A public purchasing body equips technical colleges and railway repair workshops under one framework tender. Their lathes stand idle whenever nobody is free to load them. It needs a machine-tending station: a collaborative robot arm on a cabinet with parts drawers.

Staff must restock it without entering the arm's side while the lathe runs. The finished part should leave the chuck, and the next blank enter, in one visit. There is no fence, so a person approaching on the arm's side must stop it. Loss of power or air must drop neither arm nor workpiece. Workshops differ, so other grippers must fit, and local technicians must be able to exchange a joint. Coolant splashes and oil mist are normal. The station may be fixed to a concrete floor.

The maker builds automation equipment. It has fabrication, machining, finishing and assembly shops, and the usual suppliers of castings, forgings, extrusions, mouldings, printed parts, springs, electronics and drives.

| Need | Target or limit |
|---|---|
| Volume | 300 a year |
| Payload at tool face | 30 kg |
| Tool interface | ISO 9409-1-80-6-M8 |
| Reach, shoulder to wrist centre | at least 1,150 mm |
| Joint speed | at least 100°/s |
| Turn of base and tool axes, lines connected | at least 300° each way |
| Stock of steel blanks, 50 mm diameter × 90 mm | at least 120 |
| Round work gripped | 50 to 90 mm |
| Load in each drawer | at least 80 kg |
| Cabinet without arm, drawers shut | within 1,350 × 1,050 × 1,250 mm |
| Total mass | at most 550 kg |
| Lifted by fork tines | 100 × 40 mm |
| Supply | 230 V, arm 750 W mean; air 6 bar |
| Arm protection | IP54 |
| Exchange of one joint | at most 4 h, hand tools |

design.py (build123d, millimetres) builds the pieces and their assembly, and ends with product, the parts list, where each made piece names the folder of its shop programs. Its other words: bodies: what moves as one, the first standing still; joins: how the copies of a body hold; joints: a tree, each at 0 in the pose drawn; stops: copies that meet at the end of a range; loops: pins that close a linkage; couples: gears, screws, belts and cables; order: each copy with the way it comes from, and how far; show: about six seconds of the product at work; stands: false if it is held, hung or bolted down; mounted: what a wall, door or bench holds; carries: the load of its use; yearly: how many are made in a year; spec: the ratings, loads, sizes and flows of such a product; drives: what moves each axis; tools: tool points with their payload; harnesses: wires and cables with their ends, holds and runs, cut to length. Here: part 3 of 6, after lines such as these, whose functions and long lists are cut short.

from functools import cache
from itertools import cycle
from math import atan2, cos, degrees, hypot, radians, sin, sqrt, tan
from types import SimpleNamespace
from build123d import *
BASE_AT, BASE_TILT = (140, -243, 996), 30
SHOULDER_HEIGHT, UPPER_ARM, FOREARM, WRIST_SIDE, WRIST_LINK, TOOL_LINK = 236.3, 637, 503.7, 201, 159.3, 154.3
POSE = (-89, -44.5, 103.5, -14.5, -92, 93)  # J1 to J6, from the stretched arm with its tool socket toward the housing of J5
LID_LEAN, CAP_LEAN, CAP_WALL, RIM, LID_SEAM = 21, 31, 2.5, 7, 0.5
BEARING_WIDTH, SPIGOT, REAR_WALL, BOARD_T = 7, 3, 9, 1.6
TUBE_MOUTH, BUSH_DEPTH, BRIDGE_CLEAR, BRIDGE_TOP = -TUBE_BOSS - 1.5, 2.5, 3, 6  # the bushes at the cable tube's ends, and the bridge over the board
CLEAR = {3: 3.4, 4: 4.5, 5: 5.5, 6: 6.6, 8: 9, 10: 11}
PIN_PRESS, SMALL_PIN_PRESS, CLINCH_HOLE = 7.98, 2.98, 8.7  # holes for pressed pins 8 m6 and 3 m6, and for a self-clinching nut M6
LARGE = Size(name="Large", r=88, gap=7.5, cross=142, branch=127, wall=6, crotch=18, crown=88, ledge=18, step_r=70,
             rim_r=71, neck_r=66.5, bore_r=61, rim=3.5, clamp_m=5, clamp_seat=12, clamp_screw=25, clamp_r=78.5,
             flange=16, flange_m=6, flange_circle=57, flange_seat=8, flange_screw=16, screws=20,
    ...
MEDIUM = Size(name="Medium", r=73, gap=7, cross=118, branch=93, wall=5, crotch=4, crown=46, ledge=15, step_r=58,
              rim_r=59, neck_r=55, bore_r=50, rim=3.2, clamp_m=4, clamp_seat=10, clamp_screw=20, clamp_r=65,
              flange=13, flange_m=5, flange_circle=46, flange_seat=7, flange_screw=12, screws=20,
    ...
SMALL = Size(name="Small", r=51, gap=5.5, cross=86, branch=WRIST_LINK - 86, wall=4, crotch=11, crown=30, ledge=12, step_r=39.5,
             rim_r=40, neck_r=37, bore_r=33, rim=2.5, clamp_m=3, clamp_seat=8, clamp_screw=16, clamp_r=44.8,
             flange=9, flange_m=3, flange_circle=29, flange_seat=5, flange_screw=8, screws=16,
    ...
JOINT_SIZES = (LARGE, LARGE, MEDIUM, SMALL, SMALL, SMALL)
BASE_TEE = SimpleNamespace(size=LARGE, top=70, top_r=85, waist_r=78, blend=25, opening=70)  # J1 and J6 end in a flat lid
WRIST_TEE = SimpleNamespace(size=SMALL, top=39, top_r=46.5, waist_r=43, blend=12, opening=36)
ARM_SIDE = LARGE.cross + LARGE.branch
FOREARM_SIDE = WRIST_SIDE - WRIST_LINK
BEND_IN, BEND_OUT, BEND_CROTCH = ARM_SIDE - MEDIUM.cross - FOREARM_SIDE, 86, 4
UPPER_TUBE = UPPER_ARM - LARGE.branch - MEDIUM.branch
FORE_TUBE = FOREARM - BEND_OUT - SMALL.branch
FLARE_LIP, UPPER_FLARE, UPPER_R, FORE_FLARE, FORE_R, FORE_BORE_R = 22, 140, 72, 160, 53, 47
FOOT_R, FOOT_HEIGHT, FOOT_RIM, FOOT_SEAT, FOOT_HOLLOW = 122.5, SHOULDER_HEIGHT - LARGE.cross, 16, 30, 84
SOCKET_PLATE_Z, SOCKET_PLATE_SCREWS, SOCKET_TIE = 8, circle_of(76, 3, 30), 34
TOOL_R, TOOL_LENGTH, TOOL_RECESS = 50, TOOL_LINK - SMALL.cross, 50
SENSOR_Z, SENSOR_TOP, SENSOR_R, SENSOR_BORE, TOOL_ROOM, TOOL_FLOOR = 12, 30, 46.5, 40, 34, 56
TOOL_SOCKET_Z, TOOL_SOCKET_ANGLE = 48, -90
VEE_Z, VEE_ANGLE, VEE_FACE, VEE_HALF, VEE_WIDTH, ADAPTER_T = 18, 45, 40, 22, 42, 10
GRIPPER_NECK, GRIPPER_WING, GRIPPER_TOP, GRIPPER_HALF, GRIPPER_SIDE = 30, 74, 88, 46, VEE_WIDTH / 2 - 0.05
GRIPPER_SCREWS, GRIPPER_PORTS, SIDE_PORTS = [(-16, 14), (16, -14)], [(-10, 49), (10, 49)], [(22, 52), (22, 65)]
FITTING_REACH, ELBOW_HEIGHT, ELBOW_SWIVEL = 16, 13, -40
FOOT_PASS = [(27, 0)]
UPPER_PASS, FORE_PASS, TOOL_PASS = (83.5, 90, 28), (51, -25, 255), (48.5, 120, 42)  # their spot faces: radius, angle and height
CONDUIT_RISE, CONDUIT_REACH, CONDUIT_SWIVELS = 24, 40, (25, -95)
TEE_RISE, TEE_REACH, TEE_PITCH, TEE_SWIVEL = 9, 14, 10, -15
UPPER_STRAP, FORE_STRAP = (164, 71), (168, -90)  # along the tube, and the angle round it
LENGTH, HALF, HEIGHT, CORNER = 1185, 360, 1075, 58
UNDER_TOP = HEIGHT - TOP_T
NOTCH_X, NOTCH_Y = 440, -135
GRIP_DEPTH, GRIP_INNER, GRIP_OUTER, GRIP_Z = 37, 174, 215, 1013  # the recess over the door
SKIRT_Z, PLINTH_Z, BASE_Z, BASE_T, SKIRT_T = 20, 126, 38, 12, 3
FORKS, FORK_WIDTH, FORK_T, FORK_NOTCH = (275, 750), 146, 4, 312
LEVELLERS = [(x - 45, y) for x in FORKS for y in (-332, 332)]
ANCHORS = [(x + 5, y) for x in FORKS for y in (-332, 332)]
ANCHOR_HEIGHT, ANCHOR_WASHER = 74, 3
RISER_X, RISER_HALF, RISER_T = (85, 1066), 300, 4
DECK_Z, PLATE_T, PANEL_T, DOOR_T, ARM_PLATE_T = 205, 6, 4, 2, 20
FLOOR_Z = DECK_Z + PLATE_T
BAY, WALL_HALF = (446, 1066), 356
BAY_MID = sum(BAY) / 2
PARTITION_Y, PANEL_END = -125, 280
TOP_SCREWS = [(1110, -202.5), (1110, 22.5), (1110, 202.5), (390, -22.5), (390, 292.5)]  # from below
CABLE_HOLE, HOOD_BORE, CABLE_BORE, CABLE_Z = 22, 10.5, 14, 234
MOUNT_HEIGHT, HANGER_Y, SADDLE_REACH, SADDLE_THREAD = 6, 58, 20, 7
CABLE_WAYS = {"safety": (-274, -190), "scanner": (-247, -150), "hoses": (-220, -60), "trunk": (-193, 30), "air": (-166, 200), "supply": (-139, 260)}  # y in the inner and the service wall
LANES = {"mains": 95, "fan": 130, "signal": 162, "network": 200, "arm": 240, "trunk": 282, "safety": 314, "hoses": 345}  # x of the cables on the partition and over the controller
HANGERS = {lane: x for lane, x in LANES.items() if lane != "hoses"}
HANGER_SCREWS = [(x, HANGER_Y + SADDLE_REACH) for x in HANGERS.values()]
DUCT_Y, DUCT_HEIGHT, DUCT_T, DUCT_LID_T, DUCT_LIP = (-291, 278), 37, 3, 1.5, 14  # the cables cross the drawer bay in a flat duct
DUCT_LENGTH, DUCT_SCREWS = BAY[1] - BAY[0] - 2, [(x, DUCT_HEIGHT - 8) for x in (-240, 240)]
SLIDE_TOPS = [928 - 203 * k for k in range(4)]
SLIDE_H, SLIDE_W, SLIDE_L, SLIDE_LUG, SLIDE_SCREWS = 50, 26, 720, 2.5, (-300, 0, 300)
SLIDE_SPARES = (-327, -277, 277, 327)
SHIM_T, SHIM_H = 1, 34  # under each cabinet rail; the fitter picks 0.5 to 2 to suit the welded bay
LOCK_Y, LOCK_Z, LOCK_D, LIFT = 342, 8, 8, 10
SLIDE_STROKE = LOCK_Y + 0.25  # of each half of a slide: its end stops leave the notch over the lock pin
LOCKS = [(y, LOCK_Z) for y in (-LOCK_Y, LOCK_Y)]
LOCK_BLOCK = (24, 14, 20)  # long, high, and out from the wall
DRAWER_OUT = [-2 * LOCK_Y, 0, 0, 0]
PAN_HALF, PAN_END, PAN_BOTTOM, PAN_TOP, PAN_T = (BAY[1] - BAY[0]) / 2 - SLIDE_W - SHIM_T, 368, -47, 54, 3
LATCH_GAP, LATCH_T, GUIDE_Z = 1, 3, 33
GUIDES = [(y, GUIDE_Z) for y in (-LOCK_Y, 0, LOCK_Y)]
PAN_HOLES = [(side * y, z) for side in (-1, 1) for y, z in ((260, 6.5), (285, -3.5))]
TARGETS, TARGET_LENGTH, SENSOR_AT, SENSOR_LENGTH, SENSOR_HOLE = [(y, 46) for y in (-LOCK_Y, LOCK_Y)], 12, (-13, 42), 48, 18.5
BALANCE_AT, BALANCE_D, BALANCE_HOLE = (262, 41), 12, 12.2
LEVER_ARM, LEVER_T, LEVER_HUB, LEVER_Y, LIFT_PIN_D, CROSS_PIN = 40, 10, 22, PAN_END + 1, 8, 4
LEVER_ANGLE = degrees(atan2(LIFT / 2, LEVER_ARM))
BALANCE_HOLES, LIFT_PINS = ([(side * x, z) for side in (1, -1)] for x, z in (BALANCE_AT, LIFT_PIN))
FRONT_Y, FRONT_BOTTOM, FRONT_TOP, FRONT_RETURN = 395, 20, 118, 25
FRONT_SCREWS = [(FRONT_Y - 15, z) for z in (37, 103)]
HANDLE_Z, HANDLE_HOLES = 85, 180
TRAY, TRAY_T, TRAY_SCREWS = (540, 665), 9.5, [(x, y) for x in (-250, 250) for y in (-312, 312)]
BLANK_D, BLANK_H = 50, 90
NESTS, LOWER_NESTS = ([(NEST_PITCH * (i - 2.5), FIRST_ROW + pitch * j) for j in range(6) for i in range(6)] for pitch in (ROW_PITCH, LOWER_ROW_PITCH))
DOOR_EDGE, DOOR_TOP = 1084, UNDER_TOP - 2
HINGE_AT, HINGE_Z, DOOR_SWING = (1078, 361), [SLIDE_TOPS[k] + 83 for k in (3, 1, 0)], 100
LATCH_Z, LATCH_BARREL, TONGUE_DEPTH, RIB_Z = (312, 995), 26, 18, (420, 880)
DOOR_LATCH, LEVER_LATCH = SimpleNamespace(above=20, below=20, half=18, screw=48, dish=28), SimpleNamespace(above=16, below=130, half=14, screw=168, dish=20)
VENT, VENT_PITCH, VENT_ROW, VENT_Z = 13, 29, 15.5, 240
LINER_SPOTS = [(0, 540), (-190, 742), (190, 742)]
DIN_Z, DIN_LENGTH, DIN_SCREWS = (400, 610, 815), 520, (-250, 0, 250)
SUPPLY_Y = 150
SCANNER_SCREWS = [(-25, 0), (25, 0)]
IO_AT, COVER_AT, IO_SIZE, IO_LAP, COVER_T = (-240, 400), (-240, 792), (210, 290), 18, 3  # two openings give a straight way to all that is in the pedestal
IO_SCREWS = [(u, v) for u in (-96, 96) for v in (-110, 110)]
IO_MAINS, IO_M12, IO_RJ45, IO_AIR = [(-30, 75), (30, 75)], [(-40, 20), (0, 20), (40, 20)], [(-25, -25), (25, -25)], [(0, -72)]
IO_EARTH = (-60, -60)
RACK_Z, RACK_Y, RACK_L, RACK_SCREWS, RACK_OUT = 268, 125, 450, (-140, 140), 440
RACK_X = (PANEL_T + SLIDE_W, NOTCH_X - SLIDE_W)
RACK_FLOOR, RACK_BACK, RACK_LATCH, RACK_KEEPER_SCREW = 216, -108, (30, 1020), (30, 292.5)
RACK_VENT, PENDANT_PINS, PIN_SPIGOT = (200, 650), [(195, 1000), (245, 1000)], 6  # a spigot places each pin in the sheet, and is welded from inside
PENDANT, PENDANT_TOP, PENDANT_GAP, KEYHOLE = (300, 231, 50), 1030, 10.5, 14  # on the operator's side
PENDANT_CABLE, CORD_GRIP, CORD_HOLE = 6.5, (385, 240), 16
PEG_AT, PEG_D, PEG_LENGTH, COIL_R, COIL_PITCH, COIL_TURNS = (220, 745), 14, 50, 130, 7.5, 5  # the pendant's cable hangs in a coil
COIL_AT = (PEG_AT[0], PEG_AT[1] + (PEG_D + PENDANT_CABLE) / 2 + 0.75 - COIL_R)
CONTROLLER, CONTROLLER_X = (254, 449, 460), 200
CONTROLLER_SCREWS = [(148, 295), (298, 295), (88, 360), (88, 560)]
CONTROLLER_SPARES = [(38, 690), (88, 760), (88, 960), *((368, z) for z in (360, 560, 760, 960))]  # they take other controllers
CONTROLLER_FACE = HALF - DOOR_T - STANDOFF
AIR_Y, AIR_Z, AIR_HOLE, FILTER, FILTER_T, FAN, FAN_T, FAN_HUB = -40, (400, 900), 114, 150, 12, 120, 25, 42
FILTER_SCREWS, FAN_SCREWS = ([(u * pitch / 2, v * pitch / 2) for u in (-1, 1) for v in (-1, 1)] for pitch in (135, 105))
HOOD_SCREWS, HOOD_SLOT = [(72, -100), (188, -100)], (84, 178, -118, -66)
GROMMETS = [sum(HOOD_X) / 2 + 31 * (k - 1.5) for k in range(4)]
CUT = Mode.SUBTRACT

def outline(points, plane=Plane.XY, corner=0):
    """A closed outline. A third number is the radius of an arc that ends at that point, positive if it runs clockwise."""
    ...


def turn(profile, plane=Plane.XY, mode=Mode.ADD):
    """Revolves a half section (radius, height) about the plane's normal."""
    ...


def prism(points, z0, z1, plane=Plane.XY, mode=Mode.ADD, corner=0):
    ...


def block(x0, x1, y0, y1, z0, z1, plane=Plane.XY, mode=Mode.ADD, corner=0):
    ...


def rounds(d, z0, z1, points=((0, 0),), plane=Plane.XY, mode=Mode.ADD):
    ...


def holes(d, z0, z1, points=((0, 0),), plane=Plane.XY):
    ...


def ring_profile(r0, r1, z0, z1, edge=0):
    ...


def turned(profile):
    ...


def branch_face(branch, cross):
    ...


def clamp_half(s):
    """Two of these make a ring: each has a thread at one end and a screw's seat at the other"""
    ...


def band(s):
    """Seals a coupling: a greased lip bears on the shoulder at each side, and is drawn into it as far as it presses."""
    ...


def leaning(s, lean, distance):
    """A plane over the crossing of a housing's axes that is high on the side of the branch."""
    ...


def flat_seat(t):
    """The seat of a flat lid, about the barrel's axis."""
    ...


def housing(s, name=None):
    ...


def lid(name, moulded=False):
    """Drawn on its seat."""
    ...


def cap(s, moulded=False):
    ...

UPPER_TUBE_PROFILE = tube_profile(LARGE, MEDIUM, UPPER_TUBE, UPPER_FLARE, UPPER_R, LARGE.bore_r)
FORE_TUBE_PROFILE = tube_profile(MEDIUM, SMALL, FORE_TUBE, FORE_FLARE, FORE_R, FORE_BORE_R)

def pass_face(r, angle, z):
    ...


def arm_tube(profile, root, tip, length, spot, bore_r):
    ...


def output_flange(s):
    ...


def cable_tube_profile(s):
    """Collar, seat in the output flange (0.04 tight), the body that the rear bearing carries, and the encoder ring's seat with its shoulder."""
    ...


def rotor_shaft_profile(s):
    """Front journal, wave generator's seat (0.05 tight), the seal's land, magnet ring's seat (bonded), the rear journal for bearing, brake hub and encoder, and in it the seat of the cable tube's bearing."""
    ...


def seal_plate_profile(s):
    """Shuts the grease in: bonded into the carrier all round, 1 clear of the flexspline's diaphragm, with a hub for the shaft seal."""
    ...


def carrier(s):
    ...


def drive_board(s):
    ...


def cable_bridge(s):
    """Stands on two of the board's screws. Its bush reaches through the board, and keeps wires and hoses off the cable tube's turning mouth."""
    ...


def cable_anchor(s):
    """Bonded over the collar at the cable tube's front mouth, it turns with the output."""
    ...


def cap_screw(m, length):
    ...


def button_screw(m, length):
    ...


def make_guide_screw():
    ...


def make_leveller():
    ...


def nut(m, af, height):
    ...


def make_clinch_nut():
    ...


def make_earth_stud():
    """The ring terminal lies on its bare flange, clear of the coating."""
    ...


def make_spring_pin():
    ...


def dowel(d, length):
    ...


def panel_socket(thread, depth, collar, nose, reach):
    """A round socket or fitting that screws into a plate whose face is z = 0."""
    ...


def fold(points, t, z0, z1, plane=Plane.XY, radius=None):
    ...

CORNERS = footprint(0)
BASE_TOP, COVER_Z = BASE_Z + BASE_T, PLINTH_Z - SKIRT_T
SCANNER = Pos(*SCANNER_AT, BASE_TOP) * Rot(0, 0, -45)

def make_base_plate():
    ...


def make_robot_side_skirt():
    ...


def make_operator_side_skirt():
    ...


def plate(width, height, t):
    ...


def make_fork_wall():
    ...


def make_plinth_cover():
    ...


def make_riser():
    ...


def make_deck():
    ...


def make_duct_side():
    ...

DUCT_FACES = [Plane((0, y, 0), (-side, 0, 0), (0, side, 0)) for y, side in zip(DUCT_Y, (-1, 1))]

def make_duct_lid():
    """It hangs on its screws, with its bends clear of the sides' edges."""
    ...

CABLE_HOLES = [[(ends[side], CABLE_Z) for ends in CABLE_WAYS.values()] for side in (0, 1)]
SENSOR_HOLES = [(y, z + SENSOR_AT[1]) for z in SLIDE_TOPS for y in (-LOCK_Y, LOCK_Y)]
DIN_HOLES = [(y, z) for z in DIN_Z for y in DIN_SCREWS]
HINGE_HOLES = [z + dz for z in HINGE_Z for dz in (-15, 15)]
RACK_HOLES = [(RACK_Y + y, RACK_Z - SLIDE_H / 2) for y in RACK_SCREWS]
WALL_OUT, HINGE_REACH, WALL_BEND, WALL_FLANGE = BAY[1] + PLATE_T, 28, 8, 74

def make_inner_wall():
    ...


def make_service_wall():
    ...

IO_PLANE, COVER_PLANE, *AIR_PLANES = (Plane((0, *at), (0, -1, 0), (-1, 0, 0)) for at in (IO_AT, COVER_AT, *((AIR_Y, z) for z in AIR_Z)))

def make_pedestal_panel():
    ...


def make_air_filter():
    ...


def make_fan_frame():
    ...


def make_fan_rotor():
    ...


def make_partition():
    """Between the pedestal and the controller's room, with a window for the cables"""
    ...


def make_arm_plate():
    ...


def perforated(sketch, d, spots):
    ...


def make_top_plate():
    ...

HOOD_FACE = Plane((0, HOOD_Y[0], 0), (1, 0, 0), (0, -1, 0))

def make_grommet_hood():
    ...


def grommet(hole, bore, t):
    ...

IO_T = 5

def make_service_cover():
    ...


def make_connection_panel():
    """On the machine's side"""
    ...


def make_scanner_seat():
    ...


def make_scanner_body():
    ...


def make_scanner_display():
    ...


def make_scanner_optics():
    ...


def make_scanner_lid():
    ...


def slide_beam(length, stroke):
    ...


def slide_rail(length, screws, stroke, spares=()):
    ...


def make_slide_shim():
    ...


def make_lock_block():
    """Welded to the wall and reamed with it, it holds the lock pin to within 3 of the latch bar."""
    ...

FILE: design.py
def make_drawer_pan():
    side, end = PAN_END - 3 * PAN_T, PAN_HALF - 3 * PAN_T
    with BuildPart() as pan:
        fold([(-PAN_HALF, PAN_TOP), (-PAN_HALF, PAN_BOTTOM), (PAN_HALF, PAN_BOTTOM), (PAN_HALF, PAN_TOP)], PAN_T, -side, side, Plane.XZ)
        fold([(-PAN_END, PAN_TOP), (-PAN_END, PAN_BOTTOM), (PAN_END, PAN_BOTTOM), (PAN_END, PAN_TOP)], PAN_T, -end, end, Plane.YZ)
        holes(CLEAR[6], -PAN_HALF, PAN_HALF, [(y, -SLIDE_H / 2) for y in SLIDE_SCREWS], Plane.YZ)
        holes(6, -PAN_HALF, PAN_HALF, GUIDES, Plane.YZ)
        holes(13, -PAN_HALF, PAN_HALF, PAN_HOLES, Plane.YZ)
        holes(BALANCE_HOLE, -PAN_END, PAN_END, BALANCE_HOLES, Plane.XZ)
        holes(CLINCH_HOLE, PAN_BOTTOM, PAN_BOTTOM + PAN_T, TRAY_SCREWS)
    return pan.part


LATCH_SLOT, LATCH_CLEAR = LOCK_D + 0.06, LOCK_D + 0.6
NOTCH_SPAN, GUIDE_SPAN = (-LATCH_SLOT / 2, LOCK_Z + LATCH_CLEAR / 2), (GUIDE_Z - LIFT - LATCH_SLOT / 2, GUIDE_Z + LATCH_SLOT / 2)
LOCATING_SLOTS = {"lock notch": (LOCK_Y, NOTCH_SPAN), "middle guide slot": (0, GUIDE_SPAN)}
CLEAR_SLOTS = [(-LOCK_Y, NOTCH_SPAN), (-LOCK_Y, GUIDE_SPAN), (LOCK_Y, GUIDE_SPAN)]


def make_latch_bar(stock=0):
    """Ramps ride over the lock pins, and a notch drops on them. One notch and the middle slot locate the drawer, and keep stock for the mill; the others have play."""
    with BuildPart() as bar:
        prism([(0, 15), (10, 15), (30, 22), (LOCK_Y - 54, 22), (LOCK_Y - 6, 4.5), (LOCK_Y + 6, 4.5), (FRONT_Y, 22), (FRONT_Y, FRONT_TOP - 2), (FRONT_Y - 2, FRONT_TOP, -2),
               (FRONT_Y - FRONT_RETURN, FRONT_TOP), (FRONT_Y - FRONT_RETURN, 92), (FRONT_Y - FRONT_RETURN - 44, 48, 44), (0, 48)], 0, LATCH_T)
        holes(CLEAR[6], 0, LATCH_T, FRONT_SCREWS)
        block(FRONT_Y - 2, FRONT_Y, FRONT_SCREWS[0][1] + 15, FRONT_SCREWS[1][1] - 15, 0, LATCH_T, mode=CUT)
        mirror(about=Plane.YZ)
        holes(5, 0, LATCH_T, TARGETS)
        with BuildSketch():
            for slots, width, less in ((LOCATING_SLOTS.values(), LATCH_SLOT, 2 * stock), (CLEAR_SLOTS, LATCH_CLEAR, 0)):
                for y, (z0, z1) in slots:
                    with Locations((y, (z0 + z1) / 2)):
                        SlotOverall(z1 - z0 - less, width - less, rotation=90)
        extrude(amount=LATCH_T, mode=CUT)
    return bar.part


BALANCE_HALF = LEVER_Y + LEVER_T + 2
CROSS_PINS = [(0, side * (LEVER_Y + LEVER_T / 2)) for side in (1, -1)]


def make_balance_shaft():
    with BuildPart() as shaft:
        rounds(BALANCE_D, -BALANCE_HALF, BALANCE_HALF)
        holes(CROSS_PIN, -BALANCE_D, BALANCE_D, CROSS_PINS, Plane.XZ)
    return shaft.part


LEVER_BORE, LEVER_FORK = BALANCE_D + 0.05, LIFT_PIN_D + 0.3


def make_balance_lever(cross_hole=True):
    with BuildPart() as lever:
        block(0, LEVER_ARM + 7, -9.5, 9.5, 0, LEVER_T, corner=2)
        rounds(LEVER_HUB, 0, LEVER_T)
        with BuildSketch():
            with Locations((LEVER_ARM + 6, 0)):
                SlotCenterToCenter(16, LEVER_FORK)
        extrude(amount=LEVER_T, mode=CUT)
        holes(LEVER_BORE, 0, LEVER_T)
        if cross_hole:
            holes(CROSS_PIN, -LEVER_HUB, LEVER_HUB, [(0, LEVER_T / 2)], Plane.XZ)
    return lever.part


def make_drawer_front():
    half = PAN_HALF + LATCH_GAP
    with BuildPart() as front:
        fold([(half, FRONT_Y - FRONT_RETURN), (half, FRONT_Y), (-half, FRONT_Y), (-half, FRONT_Y - FRONT_RETURN)], PAN_T, FRONT_BOTTOM, FRONT_TOP)
        holes(CLINCH_HOLE, -half, half, FRONT_SCREWS, Plane.YZ)
        holes(CLEAR[8], -FRONT_Y, PAN_T - FRONT_Y, [(x * HANDLE_HOLES / 2, HANDLE_Z) for x in (-1, 1)], Plane.XZ)
    return front.part


def make_handle():
    with BuildPart() as handle:
        prism([(107, 0), (76, 56), (-76, 56), (-107, 0), (-73, 0), (-60, 37), (60, 37), (73, 0)], -13, 13)
        fillet(handle.edges().filter_by(Axis.Z).filter_by_position(Axis.Y, 30, 60), 20)
        fillet([e for e in handle.edges().filter_by(Plane.XY) if e.center().Y > 1], 4)
        turn([(0, -58), (10, -58), (15, -46), (15, 46), (10, 58), (0, 58)], Plane.YZ.shift_origin((0, 45, 0)))  # the round grip
        holes(8, -11, 0, [(x * HANDLE_HOLES / 2, 0) for x in (-1, 1)], Plane.XZ)
    return handle.part


NEST_D = BLANK_D + 0.6


def part_tray(nests):
    with BuildPart() as tray:
        block(-TRAY[0] / 2, TRAY[0] / 2, -TRAY[1] / 2, TRAY[1] / 2, 0, TRAY_T, corner=10)
        holes(NEST_D, 0, TRAY_T, nests)
        holes(CLEAR[6], 0, TRAY_T, TRAY_SCREWS)
    return tray.part


def make_part_tray():
    return part_tray(NESTS)


def make_lower_part_tray():
    return part_tray(LOWER_NESTS)


# ======== Door, service room, controller drawer

DOOR_LINE = [(DOOR_EDGE, -HALF), *CORNERS[1:5], (DOOR_EDGE, HALF)]
VENTS = [(y, z) for j in range(50) for z in [VENT_Z + VENT_ROW * j] for y in (VENT_PITCH * (i - 9.5 + j % 2 / 2) for i in range(20 - j % 2))
         if all(hypot(y - u, z - v) > 24 for u, v in LINER_SPOTS)]
LATCHES = [Plane((LENGTH - CORNER / 2, CORNER / 2 - HALF, z), (0, 0, -1), (1, -1, 0)) for z in LATCH_Z]
RACK_LATCH_PLANE = Plane((RACK_LATCH[0], HALF, RACK_LATCH[1]), (0, 0, -1), (0, 1, 0))


def latch_holes(plane, t):
    block(-t.above - 0.2, t.below + 0.2, -t.half - 0.2, t.half + 0.2, -DOOR_T, 0, plane, CUT)
    holes(CLEAR[5], -DOOR_T, 0, [(t.screw, 0)], plane)


def make_door():
    field = HALF - CORNER - 10
    face = outline([(-field, DECK_Z), (field, DECK_Z), (field, DOOR_TOP), (GRIP_OUTER, DOOR_TOP), (GRIP_INNER, GRIP_Z), (-GRIP_INNER, GRIP_Z), (-GRIP_OUTER, DOOR_TOP), (-field, DOOR_TOP)])
    with BuildPart() as door:
        fold([*DOOR_LINE[:3], (LENGTH, -field)], DOOR_T, DECK_Z, DOOR_TOP)
        fold([(LENGTH, field), *DOOR_LINE[3:]], DOOR_T, DECK_Z, DOOR_TOP)
        for plane in LATCHES:
            latch_holes(plane, DOOR_LATCH)
        holes(CLEAR[5], -HALF, DOOR_T - HALF, [(HINGE_AT[0] + HINGE_REACH, z) for z in HINGE_HOLES], Plane.XZ)
        extrude(Plane.YZ.offset(LENGTH - DOOR_T) * perforated(face, VENT, VENTS), DOOR_T, dir=(1, 0, 0))
    return door.part


def make_door_rib():
    corner = LENGTH + HALF - CORNER - DOOR_T * sqrt(2)
    side = [(x, corner - x) for x in (LENGTH - 4.5, LENGTH - 27)]
    with BuildPart() as rib:
        prism([(x, -y) for x, y in side[::-1]] + side, 0, SKIRT_T)
    return rib.part


RECESS_FOOT, RECESS_HEAD, RECESS_WING = (Vector(LENGTH - DOOR_T - x, y, z) for x, y, z in ((0, GRIP_INNER, GRIP_Z), (GRIP_DEPTH, GRIP_INNER, DOOR_TOP), (0, GRIP_OUTER, DOOR_TOP)))
RECESS_RISE = RECESS_HEAD - RECESS_FOOT
RECESS = Plane((RECESS_FOOT.X, 0, GRIP_Z), (0, -1, 0), (-RECESS_RISE.Z, 0, RECESS_RISE.X))


def make_recess_plate():
    tip, height, relief = RECESS.to_local_coords(RECESS_WING), RECESS_RISE.length, 1.5
    wing = Vector(tip.X + GRIP_INNER, 0, tip.Z)
    with BuildPart() as recess:
        fold([(tip.X, tip.Z), (-GRIP_INNER, 0), (0, 0)], DOOR_T, -height, 0, Plane.XZ)
        block(-GRIP_INNER - 6, 3 - GRIP_INNER, -1, relief, -10, 10, mode=CUT)
        for root, end, beyond in ((relief, tip.Y + 0.1, -1), (height, tip.Y + 2, height + 1)):
            prism([(-2, beyond), (-2, root), (-wing.length - 0.1, end), (-wing.length - 0.1, beyond)], -1, DOOR_T + 1, Plane((-GRIP_INNER, 0, 0), -wing, Vector(0, 1, 0).cross(wing)), CUT)
        mirror(about=Plane.YZ)
    return recess.part


def make_door_liner():
    return plate(2 * (HALF - CORNER) - 14, GRIP_Z - DECK_Z - 14, DOOR_T)


def make_hinge_leaf():
    with BuildPart() as leaf:
        block(-6, -2, -40, -2, -25, 25)
        rounds(10, -25, 25)
        block(0, 16, -1, 3, -25, 25, Plane.XY.rotated((0, 0, DOOR_SWING)))  # the door's stop
        holes(17, -10.1, 10.1)
        rounds(5, -25, 25)
        holes(CLEAR[5], -6, -2, [(-HINGE_REACH, z) for z in (-15, 15)], Plane.YZ)
    return leaf.part


def make_hinge_wing():
    with BuildPart() as wing:
        block(8, 40, -9, -3, -25, 25)
        block(2, 10, -6, -3, -10, 10)
        rounds(10, -10, 10)
        holes(5.06, -10, 10)
        holes(5, 3, 9, [(HINGE_REACH, z) for z in (-15, 15)], Plane.XZ)
    return wing.part


def latch_case(t):
    """Goes in from behind; its face stands through a window of the sheet."""
    with BuildPart() as case:
        block(-t.above - 3, t.screw + 8, -t.half - 1, t.half + 1, -DOOR_T - 7, -DOOR_T, corner=5)
        block(-t.above, t.below, -t.half, t.half, -DOOR_T, 2, corner=2)
        rounds(LATCH_BARREL, -TONGUE_DEPTH + 0.1, -DOOR_T)
        holes(14.1, -TONGUE_DEPTH, 2)
        holes(t.dish + 0.1, -6, 2)
        holes(5, -DOOR_T - 7, -DOOR_T, [(t.screw, 0)])
    return case.part


def latch_spindle(t, top):
    turn([(0, -TONGUE_DEPTH), (7, -TONGUE_DEPTH), (7, -5.95), (t.dish / 2, -5.95), (t.dish / 2, top), (0, top)])
    block(-8, 30, -8, 8, -TONGUE_DEPTH - 3, -TONGUE_DEPTH, corner=4)


def make_latch_tongue():
    with BuildPart() as tongue:
        latch_spindle(DOOR_LATCH, -4)
        block(-2.5, 2.5, -12, 12, -4, 7, corner=1.5)
    return tongue.part


def make_latch_lever():
    with BuildPart() as lever:
        latch_spindle(LEVER_LATCH, 3)
        block(6 - LEVER_LATCH.below, 11, -11, 11, 3, 9, corner=3)
    return lever.part


KEEPER_TIP = LATCHES[0].from_local_coords((0, -16, 0.1 - TONGUE_DEPTH))


def make_door_keeper():
    tip = KEEPER_TIP
    with BuildPart() as keeper:
        fold([(tip.X, tip.Y), (tip.X - 20, tip.Y - 20), (WALL_OUT + SKIRT_T, tip.Y - 20), (WALL_OUT + SKIRT_T, tip.Y - 2)], SKIRT_T, -9, 9)
    return keeper.part


def make_controller_drawer_keeper():
    y = HALF - TONGUE_DEPTH + 0.1 + SKIRT_T
    with BuildPart() as keeper:
        fold([(y, RACK_LATCH[1] + 17), (y, UNDER_TOP), (RACK_KEEPER_SCREW[1] - 13, UNDER_TOP)], SKIRT_T, RACK_LATCH[0] - 18, RACK_LATCH[0] + 18, Plane.YZ)
        holes(CLEAR[8], UNDER_TOP - SKIRT_T, UNDER_TOP, [RACK_KEEPER_SCREW])
    return keeper.part

def make_din_rail():
    """Top hat rail EN 60715, 35 x 7.5."""
    side = [(13.5, 0), (13.5, 6.5), (17.5, 6.5), (17.5, 7.5), (12.5, 7.5), (12.5, 1)]
    with BuildPart() as rail:
        prism(side + [(-y, z) for y, z in side[::-1]], -DIN_LENGTH / 2, DIN_LENGTH / 2, Plane.YZ)
        with BuildSketch():
            with GridLocations(25, 0, DIN_LENGTH // 25 + 1, 1):
                SlotOverall(15, 5.2)
        extrude(amount=1, mode=CUT)
    return rail.part


def din_foot(width, height, depth):
    """A case that clips on the rail."""
    block(-width / 2, width / 2, -height / 2, height / 2, 7.5, depth, corner=2)
    for way in (1, -1):
        prism([(way * y, z) for y, z in [(17.55, 7.5), (17.55, 6.45), (17, 6.45), (17.8, 3), (19, 3), (19, 7.5)]][::way], -width / 2 + 2, width / 2 - 2, Plane.YZ)


def make_signal_hub():
    with BuildPart() as hub:
        din_foot(260, 60, 40)
    return hub.part


def make_power_supply():
    with BuildPart() as supply:
        din_foot(60, 90, 75)
    return supply.part


def tie_mount(r=0, screwed=False):
    """A saddle, self-adhesive or screwed on, for a bundle that runs along y; its pad is flat, or follows a bore of radius r."""
    with BuildPart() as mount:
        block(-10, 10, -10, SADDLE_REACH + 6 if screwed else 10, -2 * bool(r), 2.5, corner=2)
        if screwed:
            holes(CLEAR[4], 0, 2.5, [(0, SADDLE_REACH)])
        block(-5, 5, -6, 6, 2, MOUNT_HEIGHT)
        block(-5, 5, -3, 3, 2.5, 4.5, mode=CUT)
        if r:
            rounds(2 * r, -30, 30, [(0, r)], Plane.XZ, Mode.INTERSECT)
    return mount.part


def make_valve_block():
    with BuildPart() as valves:
        din_foot(70, 80, 32)
        for x in (-18, 18):
            block(x - 9, x + 9, -45, 45, 32, 62, corner=2)
    return valves.part


def make_air_unit():
    with BuildPart() as unit:
        din_foot(50, 50, 58)
        rounds(38, 25, 105, [(0, 33)], Plane.XZ)  # bowl
        rounds(32, -70, -25, [(0, 33)], Plane.XZ)  # knob
        rounds(40, 58, 70)  # gauge
    return unit.part


def make_controller_drawer_front():
    vents = [(RACK_VENT[0] + 14 * (i + j % 2 / 2), RACK_VENT[1] + 12 * j) for j in range(-5, 6) for i in range(-5, 6) if hypot(14 * (i + j % 2 / 2), 12 * j) < 58]
    with BuildPart() as front:
        fold([(NOTCH_X + 4, HALF), (0, HALF), (0, PANEL_END + 2)], DOOR_T, DECK_Z, DOOR_TOP)
        latch_holes(RACK_LATCH_PLANE, LEVER_LATCH)
        holes(CLEAR[6], -HALF, DOOR_T - HALF, CONTROLLER_SCREWS + CONTROLLER_SPARES + vents, Plane.XZ)
        holes(CORD_HOLE, -HALF, DOOR_T - HALF, [CORD_GRIP], Plane.XZ)
        holes(PIN_SPIGOT + 0.1, -HALF, DOOR_T - HALF, PENDANT_PINS, Plane.XZ)
    return front.part


def make_controller_tray():
    with BuildPart() as tray:
        fold([(RACK_X[0], RACK_Z + 12), (RACK_X[0], RACK_FLOOR), (RACK_X[1], RACK_FLOOR), (RACK_X[1], RACK_Z + 12)], PAN_T, DOOR_T - HALF, -RACK_BACK, Plane.XZ)
        holes(CLEAR[6], *RACK_X, RACK_HOLES, Plane.YZ)
    return tray.part


def make_controller_drawer_back():
    return plate(RACK_X[1] - RACK_X[0] - 2, 470, PAN_T)


PENDANT_PIN_PROFILE = [(0, -DOOR_T), (PIN_SPIGOT / 2, -DOOR_T), (PIN_SPIGOT / 2, 0), (5, 0), (5, 14), (8, 14), (8, 17), (7, 18), (0, 18)]
CABLE_PEG_PROFILE = [(0, 0), (PEG_D / 2, 0), (PEG_D / 2, PEG_LENGTH), (PEG_D, PEG_LENGTH), (PEG_D, PEG_LENGTH + 3), (PEG_D - 1, PEG_LENGTH + 4), (0, PEG_LENGTH + 4)]
CONTROLLER_TOP = RACK_FLOOR + PAN_T + CONTROLLER[2]
PENDANT_X = sum(x for x, _ in PENDANT_PINS) / 2
PENDANT_SCREEN = (-131, 131, 12 - PENDANT[1], 176 - PENDANT[1], PENDANT[2] - 2, PENDANT[2])


def make_pendant():
    """Drawn from the middle of its back's upper edge. It hangs on two keyholes and leans on two feet."""
    with BuildPart() as case:
        block(-PENDANT[0] / 2, PENDANT[0] / 2, -PENDANT[1], 0, 0, PENDANT[2], corner=20)
        fillet(case.edges().filter_by(Plane.XY), 6)
        block(*PENDANT_SCREEN, mode=CUT)
        rounds(20, -PENDANT_GAP, 0, [(x, 30 - PENDANT[1]) for x in (-110, 110)])
        for x, y in ((PENDANT_X - x, z - PENDANT_TOP) for x, z in PENDANT_PINS):
            holes(10.6, 0, 3, [(x, y - 0.3)])
            block(x - 5.3, x + 5.3, y - KEYHOLE, y - 0.3, 0, 3, mode=CUT)
            holes(17, 0, 3, [(x, y - KEYHOLE)])
            block(x - 9, x + 9, y - KEYHOLE - 9, y + 9, 3, 8.5, mode=CUT)
    return case.part


def make_stop_button():
    return turned([(0, 0), (11, 0), (11, 9), (16, 9), (16, 16), (12, 19), (0, 19)])


def make_cord_grip():
    r, bore = CORD_HOLE / 2, PENDANT_CABLE / 2
    return turned([(bore, -8), (r - 0.6, -8), (r + 0.4, -DOOR_T - 0.05), (r - 0.1, -DOOR_T - 0.05), (r - 0.1, 0), (r + 2, 0), (r + 2, 4), (bore, 4)])


def make_controller():
    with BuildPart() as box:
        block(CONTROLLER_X - CONTROLLER[0] / 2, CONTROLLER_X + CONTROLLER[0] / 2, CONTROLLER_FACE - CONTROLLER[1], CONTROLLER_FACE, RACK_FLOOR + PAN_T, CONTROLLER_TOP, corner=6)
        holes(6, -CONTROLLER_FACE, 12 - CONTROLLER_FACE, CONTROLLER_SCREWS, Plane.XZ)
    return box.part


# ======== One function for each made piece of the arm


def make_base_housing():
    return housing(LARGE, "base")


def make_shoulder_housing():
    return housing(LARGE)


def make_elbow_housing():
    return housing(MEDIUM)


def make_wrist_housing():
    return housing(SMALL)


def make_tool_housing():
    return housing(SMALL, "wrist")


def make_base_lid():
    return lid("base")


def make_tool_lid():
    return lid("wrist")


def make_shoulder_cap():
    return cap(LARGE)


def make_elbow_cap():
    return cap(MEDIUM)


def make_wrist_cap():
    return cap(SMALL)


def make_upper_arm_tube():
    return arm_tube(UPPER_TUBE_PROFILE, LARGE, MEDIUM, UPPER_TUBE, UPPER_PASS, LARGE.bore_r)


def make_forearm_tube():
    return arm_tube(FORE_TUBE_PROFILE, MEDIUM, SMALL, FORE_TUBE, FORE_PASS, FORE_BORE_R)


def make_pendant_pin():
    return turned(PENDANT_PIN_PROFILE)


def make_cable_peg():
    return turned(CABLE_PEG_PROFILE)


def make_large_output_flange():
    return output_flange(LARGE)


def make_large_cable_tube():
    return turned(cable_tube_profile(LARGE))


def make_large_rotor_shaft():
    return turned(rotor_shaft_profile(LARGE))


def make_large_seal_plate():
    return turned(seal_plate_profile(LARGE))


def make_large_motor_carrier():
    return carrier(LARGE)


def make_large_clamp_half():
    return clamp_half(LARGE)


def make_large_band():
    return band(LARGE)


def make_medium_output_flange():
    return output_flange(MEDIUM)


def make_medium_cable_tube():
    return turned(cable_tube_profile(MEDIUM))


def make_medium_rotor_shaft():
    return turned(rotor_shaft_profile(MEDIUM))


def make_medium_seal_plate():
    return turned(seal_plate_profile(MEDIUM))


def make_medium_motor_carrier():
    return carrier(MEDIUM)


def make_medium_clamp_half():
    return clamp_half(MEDIUM)


def make_medium_band():
    return band(MEDIUM)


def make_small_output_flange():
    return output_flange(SMALL)


def make_small_cable_tube():
    return turned(cable_tube_profile(SMALL))


def make_small_rotor_shaft():
    return turned(rotor_shaft_profile(SMALL))


def make_small_seal_plate():
    return turned(seal_plate_profile(SMALL))


def make_small_motor_carrier():
    return carrier(SMALL)


def make_small_clamp_half():
    return clamp_half(SMALL)


def make_small_band():
    return band(SMALL)


def make_cable_bridge():
    return cable_bridge(LARGE)


def make_wrist_cable_bridge():
    return cable_bridge(SMALL)


def make_cable_anchor():
    return cable_anchor(LARGE)


def make_wrist_cable_anchor():
    return cable_anchor(SMALL)


def make_large_drive_board():
    return drive_board(LARGE)


def make_medium_drive_board():
    return drive_board(MEDIUM)


def make_small_drive_board():
    return drive_board(SMALL)


# ======== Where things stand


def frame(origin, x, z):
    return Plane(origin, x, z).location


FLIP = Rot(180, 0, 0)
BASE = Pos(BASE_AT) * Rot(BASE_TILT, 0, 0)
LINK1 = BASE * Rot(0, 0, POSE[0]) * Pos(0, 0, SHOULDER_HEIGHT)
LINK2 = LINK1 * Rot(0, POSE[1], 0)
LINK3 = LINK2 * Pos(0, 0, UPPER_ARM) * Rot(0, POSE[2], 0)
LINK4 = LINK3 * Pos(0, WRIST_SIDE, FOREARM) * Rot(0, POSE[3], 0)
LINK5 = LINK4 * Pos(0, 0, WRIST_LINK) * Rot(0, 0, POSE[4])
HOUSING = [LINK1 * frame((0, 0, -LARGE.cross), (0, 1, 0), (0, 0, 1)),
           LINK2 * frame((0, LARGE.branch, 0), (0, 0, 1), (0, 1, 0)),
           LINK2 * frame((0, ARM_SIDE - MEDIUM.cross, UPPER_ARM), (0, 0, -1), (0, 1, 0)),
           LINK3 * frame((0, FOREARM_SIDE + SMALL.cross, FOREARM), (0, 0, -1), (0, -1, 0)),
           LINK4 * frame((0, 0, SMALL.cross), (0, -1, 0), (0, 0, -1)),
           LINK5 * frame((0, SMALL.cross, 0), (0, 0, -1), (0, -1, 0))]
BRANCH = [place * branch_face(s.branch, s.cross).location for place, s in zip(HOUSING, JOINT_SIZES)]
BEND = LINK3 * frame((0, ARM_SIDE - MEDIUM.cross, 0), (0, 0, 1), (0, -1, 0))
BEND_END = BEND * branch_face(BEND_OUT, BEND_IN).location
WRIST = LINK5 * Pos(0, SMALL.cross, 0) * Rot(-90, 0, 0) * Rot(0, 0, 90 - TOOL_SOCKET_ANGLE + POSE[5])
TOOL = WRIST * Pos(0, 0, TOOL_LENGTH)
OUTPUT = [BASE * Pos(0, 0, FOOT_HEIGHT), BRANCH[0], BEND * FLIP, BRANCH[4], BRANCH[5], WRIST * FLIP]
COUPLINGS = {"Large": [OUTPUT[0], OUTPUT[1], BRANCH[1]], "Medium": [BRANCH[2], OUTPUT[2], BEND_END], "Small": [BRANCH[3], *OUTPUT[3:]]}
GRIPPERS = [TOOL * Rot(0, 0, a) * Pos(0, 0, VEE_Z) * Rot(0, VEE_ANGLE, 0) for a in (0, 180)]
HOOK_BLOCK = TOOL * Plane.XZ.offset(VEE_WIDTH / 2).location
JAWS = [place * Rot(0, 0, a) for place in GRIPPERS for a in (0, 180)]
FIXED = {s.name: [place for place, t in zip(HOUSING, JOINT_SIZES) if t is s] for s in (LARGE, MEDIUM, SMALL)}
TURNING = {s.name: [place for place, t in zip(OUTPUT, JOINT_SIZES) if t is s] for s in (LARGE, MEDIUM, SMALL)}
LID_SEATS = [place * seat.location for place, seat in zip(HOUSING, [flat_seat(BASE_TEE), *(leaning(s, CAP_LEAN, s.cap_cut) for s in JOINT_SIZES[1:5]), flat_seat(WRIST_TEE)])]
BRIDGES = [place * Pos(0, 0, s.board_z + BOARD_T) for place, s in zip(HOUSING, JOINT_SIZES)]
MOUTHS = [place * Pos(0, 0, TUBE_MOUTH) * FLIP for place in OUTPUT]
BASE_SOCKET = BASE * Pos(0, 0, SOCKET_PLATE_Z - 4) * FLIP
HOLDERS = [tube * Pos(0, 0, z) * Rot(0, 0, angle) for tube, (z, angle) in ((BRANCH[1], UPPER_STRAP), (BEND_END, FORE_STRAP))]
FOOT_COUPLING, TOOL_TEE = BASE_SOCKET * Pos(FOOT_PASS[0]), WRIST * pass_face(*TOOL_PASS).location * Rot(0, 0, TEE_SWIVEL)
CONDUIT_ELBOWS = [tube * pass_face(*spot).location * Rot(0, 0, swivel) for tube, spot, swivel in zip((BRANCH[1], BEND_END), (UPPER_PASS, FORE_PASS), CONDUIT_SWIVELS)]
TOOL_BOARD = WRIST * Rot(0, 0, TOOL_SOCKET_ANGLE) * Pos(0, 0, TOOL_FLOOR - 6) * FLIP

HALF_TURNS = [Rot(0, 0, 0), Rot(0, 0, 180)]
BAYS = [Pos(BAY_MID, 0, z) for z in SLIDE_TOPS]
BEAMS = [bay * Pos(0, out / 2, 0) for bay, out in zip(BAYS, DRAWER_OUT)]
DRAWERS = [bay * Pos(0, out, 0) for bay, out in zip(BAYS, DRAWER_OUT)]
SLIDES = [half * Pos(PAN_HALF + SLIDE_W / 2, 0, 0) for half in HALF_TURNS]
RACK = Pos(sum(RACK_X) / 2, RACK_Y, RACK_Z)
RACK_SLIDES = [RACK * half * Pos((RACK_X[1] - RACK_X[0] + SLIDE_W) / 2, 0, 0) for half in HALF_TURNS]
SERVICE = Plane.YZ.offset(WALL_OUT)
HUB, VALVES, AIR_UNIT = (SERVICE.location * Pos(y, z) for y, z in ((0, DIN_Z[1]), (-60, DIN_Z[0]), (130, DIN_Z[0])))
SUPPLY = SERVICE.location * Pos(SUPPLY_Y, DIN_Z[2])
EARTHS = [(on, frame(at, (0, 0, 1), out)) for on, at, out in (  # a stud for each inlet, and for each end of the three earth straps
    ("Inner wall-1", (NOTCH_X, -190, 450), (-1, 0, 0)), ("Inner wall-1", (NOTCH_X, -255, 450), (-1, 0, 0)),
    ("Inner wall-1", (NOTCH_X, 230, 960), (-1, 0, 0)), ("Controller drawer front-1", (370, HALF - DOOR_T, 975), (0, -1, 0)),
    ("Service wall-1", (WALL_OUT, 300, 650), (1, 0, 0)), ("Door-1", (1108, HALF - DOOR_T, 650), (0, -1, 0)),
    ("Inner wall-1", (NOTCH_X, -222, 390), (-1, 0, 0)), ("Connection panel-1", IO_PLANE.from_local_coords(IO_EARTH), (1, 0, 0)))]
FAN_AT = AIR_PLANES[1].location * Pos(0, 0, -PANEL_T) * FLIP
BALANCES = [half * frame((BALANCE_AT[0], 0, BALANCE_AT[1]), (-1, 0, 0), (0, 1, 0)) * Rot(0, 0, -LEVER_ANGLE) for half in HALF_TURNS]
DUCT = Pos(BAY_MID, 0, FLOOR_Z)
PENDANT_AT = frame((PENDANT_X, HALF + PENDANT_GAP, PENDANT_TOP), (-1, 0, 0), (0, 1, 0))
TIE_MOUNTS = {
    "Tie mount": {**{f"{lane} riser": frame((x, PARTITION_Y, 660), (1, 0, 0), (0, -1, 0)) for lane, x in LANES.items() if lane not in ("fan", "arm")},
                  **{f"{lane} deck": Pos(BAY_MID, (a + b) / 2, FLOOR_Z) * Rot(0, 0, round(degrees(atan2(b - a, 420))) - 90) for lane, (a, b) in CABLE_WAYS.items()},
                  **{f"pendant {name}": frame((CORD_GRIP[0] - 25, HALF - DOOR_T, z), (1, 0, 0), (0, -1, 0)) for name, z in (("low", 420), ("high", 680))},
                  "coil": frame((COIL_AT[0] - COIL_R, HALF, COIL_AT[1]), (-1, 0, 0), (0, 1, 0)),
                  "supply wall": SERVICE.location * Pos(245, 560), "scanner wall": SERVICE.location * Pos(-215, 330),
                  **{f"{level} {name} {n}": SERVICE.location * Pos(side * y, z) * Rot(0, 0, angle) for side, name in ((-1, "front"), (1, "back"))
                     for level, n, y, z, angle in (("upper", 1, 290, 870, 180), ("upper", 2, 205, 730, 90 * side), ("lower", 1, 290, 425, 0), ("lower", 2, 205, 495, 90 * side))}},
    "Cable saddle": {f"{lane} hanger": frame((x, HANGER_Y, UNDER_TOP), (-1, 0, 0), (0, 0, -1)) for lane, x in HANGERS.items()},
    "Upper arm tie mount": {f"upper {name}": BRANCH[1] * frame((LARGE.bore_r, 0, z), (0, -1, 0), (-1, 0, 0)) for name, z in (("root", 70), ("tip", 330))},
    "Forearm tie mount": {f"fore {name}": BEND_END * frame((r, 0, z), (0, -1, 0), (-1, 0, 0)) for name, r, z in (("root", MEDIUM.bore_r, 40), ("tip", FORE_BORE_R, 288))}}
OPERATOR_FACE = Plane((0, HALF, 0), (-1, 0, 0), (0, 1, 0))


def spots(points, z=0, plane=Plane.XY, under=False):
    """Places on a plane; under turns them over, for a screw that goes in from below."""
    return [plane.location * Pos(x, y, z) * (FLIP if under else Pos()) for x, y in points]


def within(*levels):
    """Every place of the last list, in every place of the lists before it."""
    return list(levels[0]) if len(levels) == 1 else [a * b for a in levels[0] for b in within(*levels[1:])]


def put(piece, *levels):
    return [place * piece for place in within(*levels)]


def clamp_screw_seat(s):
    return [frame((s.clamp_r, s.clamp_seat, 0), (1, 0, 0), (0, 1, 0))]


def bearing_seats(s):
    return [Pos(0, 0, s.bearing_z), Pos(0, 0, s.rear_z)]


def rail_screws(screws, t):
    return spots([(y, -SLIDE_H / 2) for y in screws], SLIDE_W / 2 + t, Plane.YZ)


END_SEATS, SIDE_SEATS = spots(GRIPPER_PORTS, GRIPPER_NECK, Plane.YZ), spots(SIDE_PORTS[::-1], -GRIPPER_SIDE, Plane.XZ, under=True)
ELBOWS = within(GRIPPERS[:1], END_SEATS, [Rot(0, 0, ELBOW_SWIVEL)]) + within(GRIPPERS[1:], SIDE_SEATS)
SPARE_PORTS = within(GRIPPERS[:1], SIDE_SEATS) + within(GRIPPERS[1:], END_SEATS)
ANCHOR_SEATS = spots(ANCHORS, BASE_TOP) + spots(ANCHORS, BASE_Z, under=True)

if __name__ == "__main__":
    assembly = Compound(children=[
        Pos(0, 0, BASE_Z) * make_base_plate(),  # Base plate-1
        Pos() * make_robot_side_skirt(),  # Robot side skirt-1
        Pos() * make_operator_side_skirt(),  # Operator side skirt-1
        *put(make_fork_wall(), [Plane.YZ.location * Pos(0, BASE_TOP, x + dx) for x in FORKS for dx in (-FORK_WIDTH / 2 - FORK_T, FORK_WIDTH / 2)]),  # Fork wall
        Pos(0, 0, COVER_Z) * make_plinth_cover(),  # Plinth cover-1
        *put(make_riser(), [Pos(sum(RISER_X) / 2, 0, PLINTH_Z)], HALF_TURNS),  # Riser
        Pos(0, 0, DECK_Z) * make_deck(),  # Deck-1
        *put(make_duct_side(), [DUCT * face.location for face in DUCT_FACES]),  # Duct side
        DUCT * make_duct_lid(),  # Duct lid-1
        *put(button_screw(4, 6), [DUCT * face.location for face in DUCT_FACES], spots(DUCT_SCREWS, DUCT_LID_T)),  # Duct screw
        Pos() * make_inner_wall(),  # Inner wall-1
        Pos() * make_service_wall(),  # Service wall-1
        Pos() * make_pedestal_panel(),  # Pedestal panel-1
        Plane.XZ.offset(-PARTITION_Y - PANEL_T).location * make_partition(),  # Partition-1
        BASE * make_arm_plate(),  # Arm plate-1
        *put(make_door_keeper(), [Pos(0, 0, z) for z in LATCH_Z]),  # Door keeper
        *put(make_leveller(), spots(LEVELLERS, 80)),  # Levelling screw
        *put(nut(12, 18, 10.8), spots(LEVELLERS, BASE_TOP)),  # Levelling nut
        *put(dowel(16, ANCHOR_HEIGHT), spots(ANCHORS)),  # Floor anchor
        *put(turned(ring_profile(8.5, 15, 0, ANCHOR_WASHER)), ANCHOR_SEATS),  # Anchor washer
        *put(nut(16, 24, 14.8), ANCHOR_SEATS, [Pos(0, 0, ANCHOR_WASHER)]),  # Anchor nut
        *put(make_lock_block(), BAYS, HALF_TURNS, spots(LOCKS, BAY[1] - BAY_MID - LOCK_BLOCK[2], Plane.YZ)),  # Lock block
        *put(dowel(LOCK_D + 0.01, 30), BAYS, HALF_TURNS, spots(LOCKS, PAN_HALF + LATCH_GAP, Plane.YZ)),  # Lock pin
        Pos(0, 0, UNDER_TOP) * make_top_plate(),  # Top plate-1
        *put(button_screw(8, 16), spots(TOP_SCREWS, UNDER_TOP - PLATE_T, under=True)),  # Top screw
        Pos(0, 0, HEIGHT) * make_grommet_hood(),  # Grommet hood-1
        *put(cap_screw(5, 25), spots(HOOD_SCREWS, UNDER_TOP, under=True)),  # Hood screw
        *put(grommet(CABLE_HOLE, HOOD_BORE, 3), spots([(x, HEIGHT + 20) for x in GROMMETS], 0, HOOD_FACE)),  # Hood grommet
        Pos() * make_controller_drawer_keeper(),  # Controller drawer keeper-1
        *put(button_screw(8, 12), spots([RACK_KEEPER_SCREW], UNDER_TOP - SKIRT_T, under=True)),  # Keeper screw
        IO_PLANE.location * make_connection_panel(),  # Connection panel-1
        *put(button_screw(4, 10), spots(IO_SCREWS, IO_T, IO_PLANE)),  # Panel screw
        COVER_PLANE.location * make_service_cover(),  # Service cover-1
        *put(button_screw(4, 8), spots(IO_SCREWS, COVER_T, COVER_PLANE)),  # Cover screw
        *put(make_air_filter(), [plane.location for plane in AIR_PLANES]),  # Air filter
        *put(button_screw(4, 16), [plane.location for plane in AIR_PLANES], spots(FILTER_SCREWS, FILTER_T)),  # Filter screw
        FAN_AT * make_fan_frame(),  # Fan-1
        FAN_AT * make_fan_rotor(),  # Fan rotor-1
        *put(cap_screw(4, 30), [FAN_AT], spots(FAN_SCREWS, FAN_T)),  # Fan screw
        *put(panel_socket(20, 18, 30, 22, 18), spots(IO_MAINS, IO_T, IO_PLANE)),  # Mains inlet
        *put(panel_socket(16, 14, 20, 12, 13), spots(IO_M12[:2], IO_T, IO_PLANE)),  # Machine socket
        *put(panel_socket(16, 14, 20, 12, 13), spots(IO_M12[2:], IO_T, IO_PLANE)),  # Stop socket
        *put(panel_socket(24, 26, 30, 24, 15), spots(IO_RJ45, IO_T, IO_PLANE)),  # Network socket
        *put(panel_socket(20, 24, 26, 20, 20), spots(IO_AIR, IO_T, IO_PLANE)),  # Air inlet
        SCANNER * make_scanner_seat(),  # Scanner seat-1
        SCANNER * make_scanner_body(),  # Scanner-1
        SCANNER * make_scanner_display(),  # Scanner display-1
        SCANNER * make_scanner_optics(),  # Scanner optics-1
        SCANNER * make_scanner_lid(),  # Scanner lid-1
        *put(cap_screw(6, 40), [SCANNER], spots(SCANNER_SCREWS, -BASE_T, under=True)),  # Scanner screw
        *put(dowel(18, SENSOR_LENGTH), spots(SENSOR_HOLES, SENSOR_AT[0], SERVICE)),  # Drawer sensor
        *put(nut(18, 24, 4), spots(SENSOR_HOLES, 0, SERVICE) + spots(SENSOR_HOLES, -PLATE_T - 4, SERVICE), [Rot(0, 0, 30)]),  # Sensor nut
        *put(make_din_rail(), spots([(0, z) for z in DIN_Z], 0, SERVICE)),  # DIN rail
        *put(button_screw(5, 6), spots(DIN_HOLES, 1, SERVICE)),  # DIN rail screw
        HUB * make_signal_hub(),  # Signal hub-1
        SUPPLY * make_power_supply(),  # Power supply-1
        *put(make_earth_stud(), [place for _, place in EARTHS]),  # Earth stud
        *put(nut(6, 10, 5.2), [place * Pos(0, 0, 2) * Rot(0, 0, 30) for _, place in EARTHS]),  # Earth nut
        *put(grommet(CABLE_HOLE, CABLE_BORE, PLATE_T), spots(CABLE_HOLES[0], BAY[0], Plane.YZ) + spots(CABLE_HOLES[1], 0, SERVICE)),  # Wall grommet
        *put(tie_mount(), TIE_MOUNTS["Tie mount"].values()),  # Tie mount
        *put(tie_mount(LARGE.bore_r), TIE_MOUNTS["Upper arm tie mount"].values()),  # Upper arm tie mount
        *put(tie_mount(FORE_BORE_R), TIE_MOUNTS["Forearm tie mount"].values()),  # Forearm tie mount
        *put(tie_mount(screwed=True), TIE_MOUNTS["Cable saddle"].values()),  # Cable saddle
        *put(button_screw(4, 8), spots(HANGER_SCREWS, UNDER_TOP - 2.5, under=True)),  # Saddle screw
        VALVES * make_valve_block(),  # Valve block-1
        AIR_UNIT * make_air_unit(),  # Air unit-1
        *put(slide_rail(SLIDE_L, SLIDE_SCREWS, SLIDE_STROKE, SLIDE_SPARES), BAYS, SLIDES),  # Cabinet rail
        *put(slide_beam(SLIDE_L, SLIDE_STROKE), BEAMS, SLIDES),  # Slide beam
        *put(slide_rail(SLIDE_L, SLIDE_SCREWS, SLIDE_STROKE, SLIDE_SPARES), DRAWERS, SLIDES, HALF_TURNS[1:]),  # Drawer rail
        *put(make_slide_shim(), BAYS, SLIDES, rail_screws([0], 0)),  # Slide shim
        *put(button_screw(6, 16), BAYS, SLIDES, rail_screws(SLIDE_SCREWS, SHIM_T + PLATE_T)),  # Cabinet rail screw
        *put(button_screw(6, 12), DRAWERS, SLIDES, HALF_TURNS[1:], rail_screws(SLIDE_SCREWS, PAN_T)),  # Drawer rail screw

        *put(make_drawer_pan(), DRAWERS),  # Drawer pan
        *put(make_latch_bar(), DRAWERS, [Plane.YZ.offset(x).location for x in (PAN_HALF + LATCH_GAP, -PAN_HALF - LATCH_GAP - LATCH_T)]),  # Latch bar
        *put(make_guide_screw(), DRAWERS, HALF_TURNS, spots(GUIDES, PAN_HALF, Plane.YZ)),  # Guide screw
        *put(turned(ring_profile(4.2, 8, 0, 1.6)), DRAWERS, HALF_TURNS, spots(GUIDES, PAN_HALF + 4.4, Plane.YZ)),  # Guide washer
        *put(nut(6, 10, 5.2), DRAWERS, HALF_TURNS, spots(GUIDES, PAN_HALF - PAN_T, Plane.YZ, under=True)),  # Guide nut
        *put(cap_screw(5, TARGET_LENGTH), DRAWERS, spots(TARGETS, PAN_HALF + LATCH_GAP + TARGET_LENGTH, Plane.YZ)),  # Target screw
        *put(nut(5, 8, 4.7), DRAWERS, spots(TARGETS, PAN_HALF + LATCH_GAP + LATCH_T, Plane.YZ)),  # Target nut
        *put(make_balance_shaft(), DRAWERS, BALANCES),  # Balance shaft
        *put(make_balance_lever(), DRAWERS, BALANCES, [Pos(0, 0, z - LEVER_T / 2) for _, z in CROSS_PINS]),  # Balance lever
        *put(make_spring_pin(), DRAWERS, BALANCES, spots(CROSS_PINS, 10, Plane.XZ)),  # Lever pin
        *put(make_drawer_front(), DRAWERS, HALF_TURNS),  # Drawer front
        *put(dowel(LIFT_PIN_D, 20), DRAWERS, HALF_TURNS, spots(LIFT_PINS, PAN_T - FRONT_Y, Plane.XZ)),  # Lift pin
        *put(make_clinch_nut(), DRAWERS, HALF_TURNS, spots(FRONT_SCREWS, PAN_HALF + LATCH_GAP - PAN_T, Plane.YZ, under=True) + spots(FRONT_SCREWS, PAN_T - PAN_HALF - LATCH_GAP, Plane.YZ)),  # Front nut
        *put(button_screw(6, 12), DRAWERS, HALF_TURNS, spots([(way * y, z) for way in (1, -1) for y, z in FRONT_SCREWS], PAN_HALF + LATCH_GAP + LATCH_T, Plane.YZ)),  # Front screw
        *put(make_handle(), DRAWERS, HALF_TURNS, [Pos(0, FRONT_Y, HANDLE_Z)]),  # Handle
        *put(button_screw(8, 12), DRAWERS, HALF_TURNS, spots([(x * HANDLE_HOLES / 2, HANDLE_Z) for x in (-1, 1)], PAN_T - FRONT_Y, Plane.XZ)),  # Handle screw
        *put(make_part_tray(), DRAWERS[:1], [Pos(0, 0, PAN_BOTTOM + PAN_T)]),  # Part tray
        *put(make_lower_part_tray(), DRAWERS[1:], [Pos(0, 0, PAN_BOTTOM + PAN_T)]),  # Lower part tray
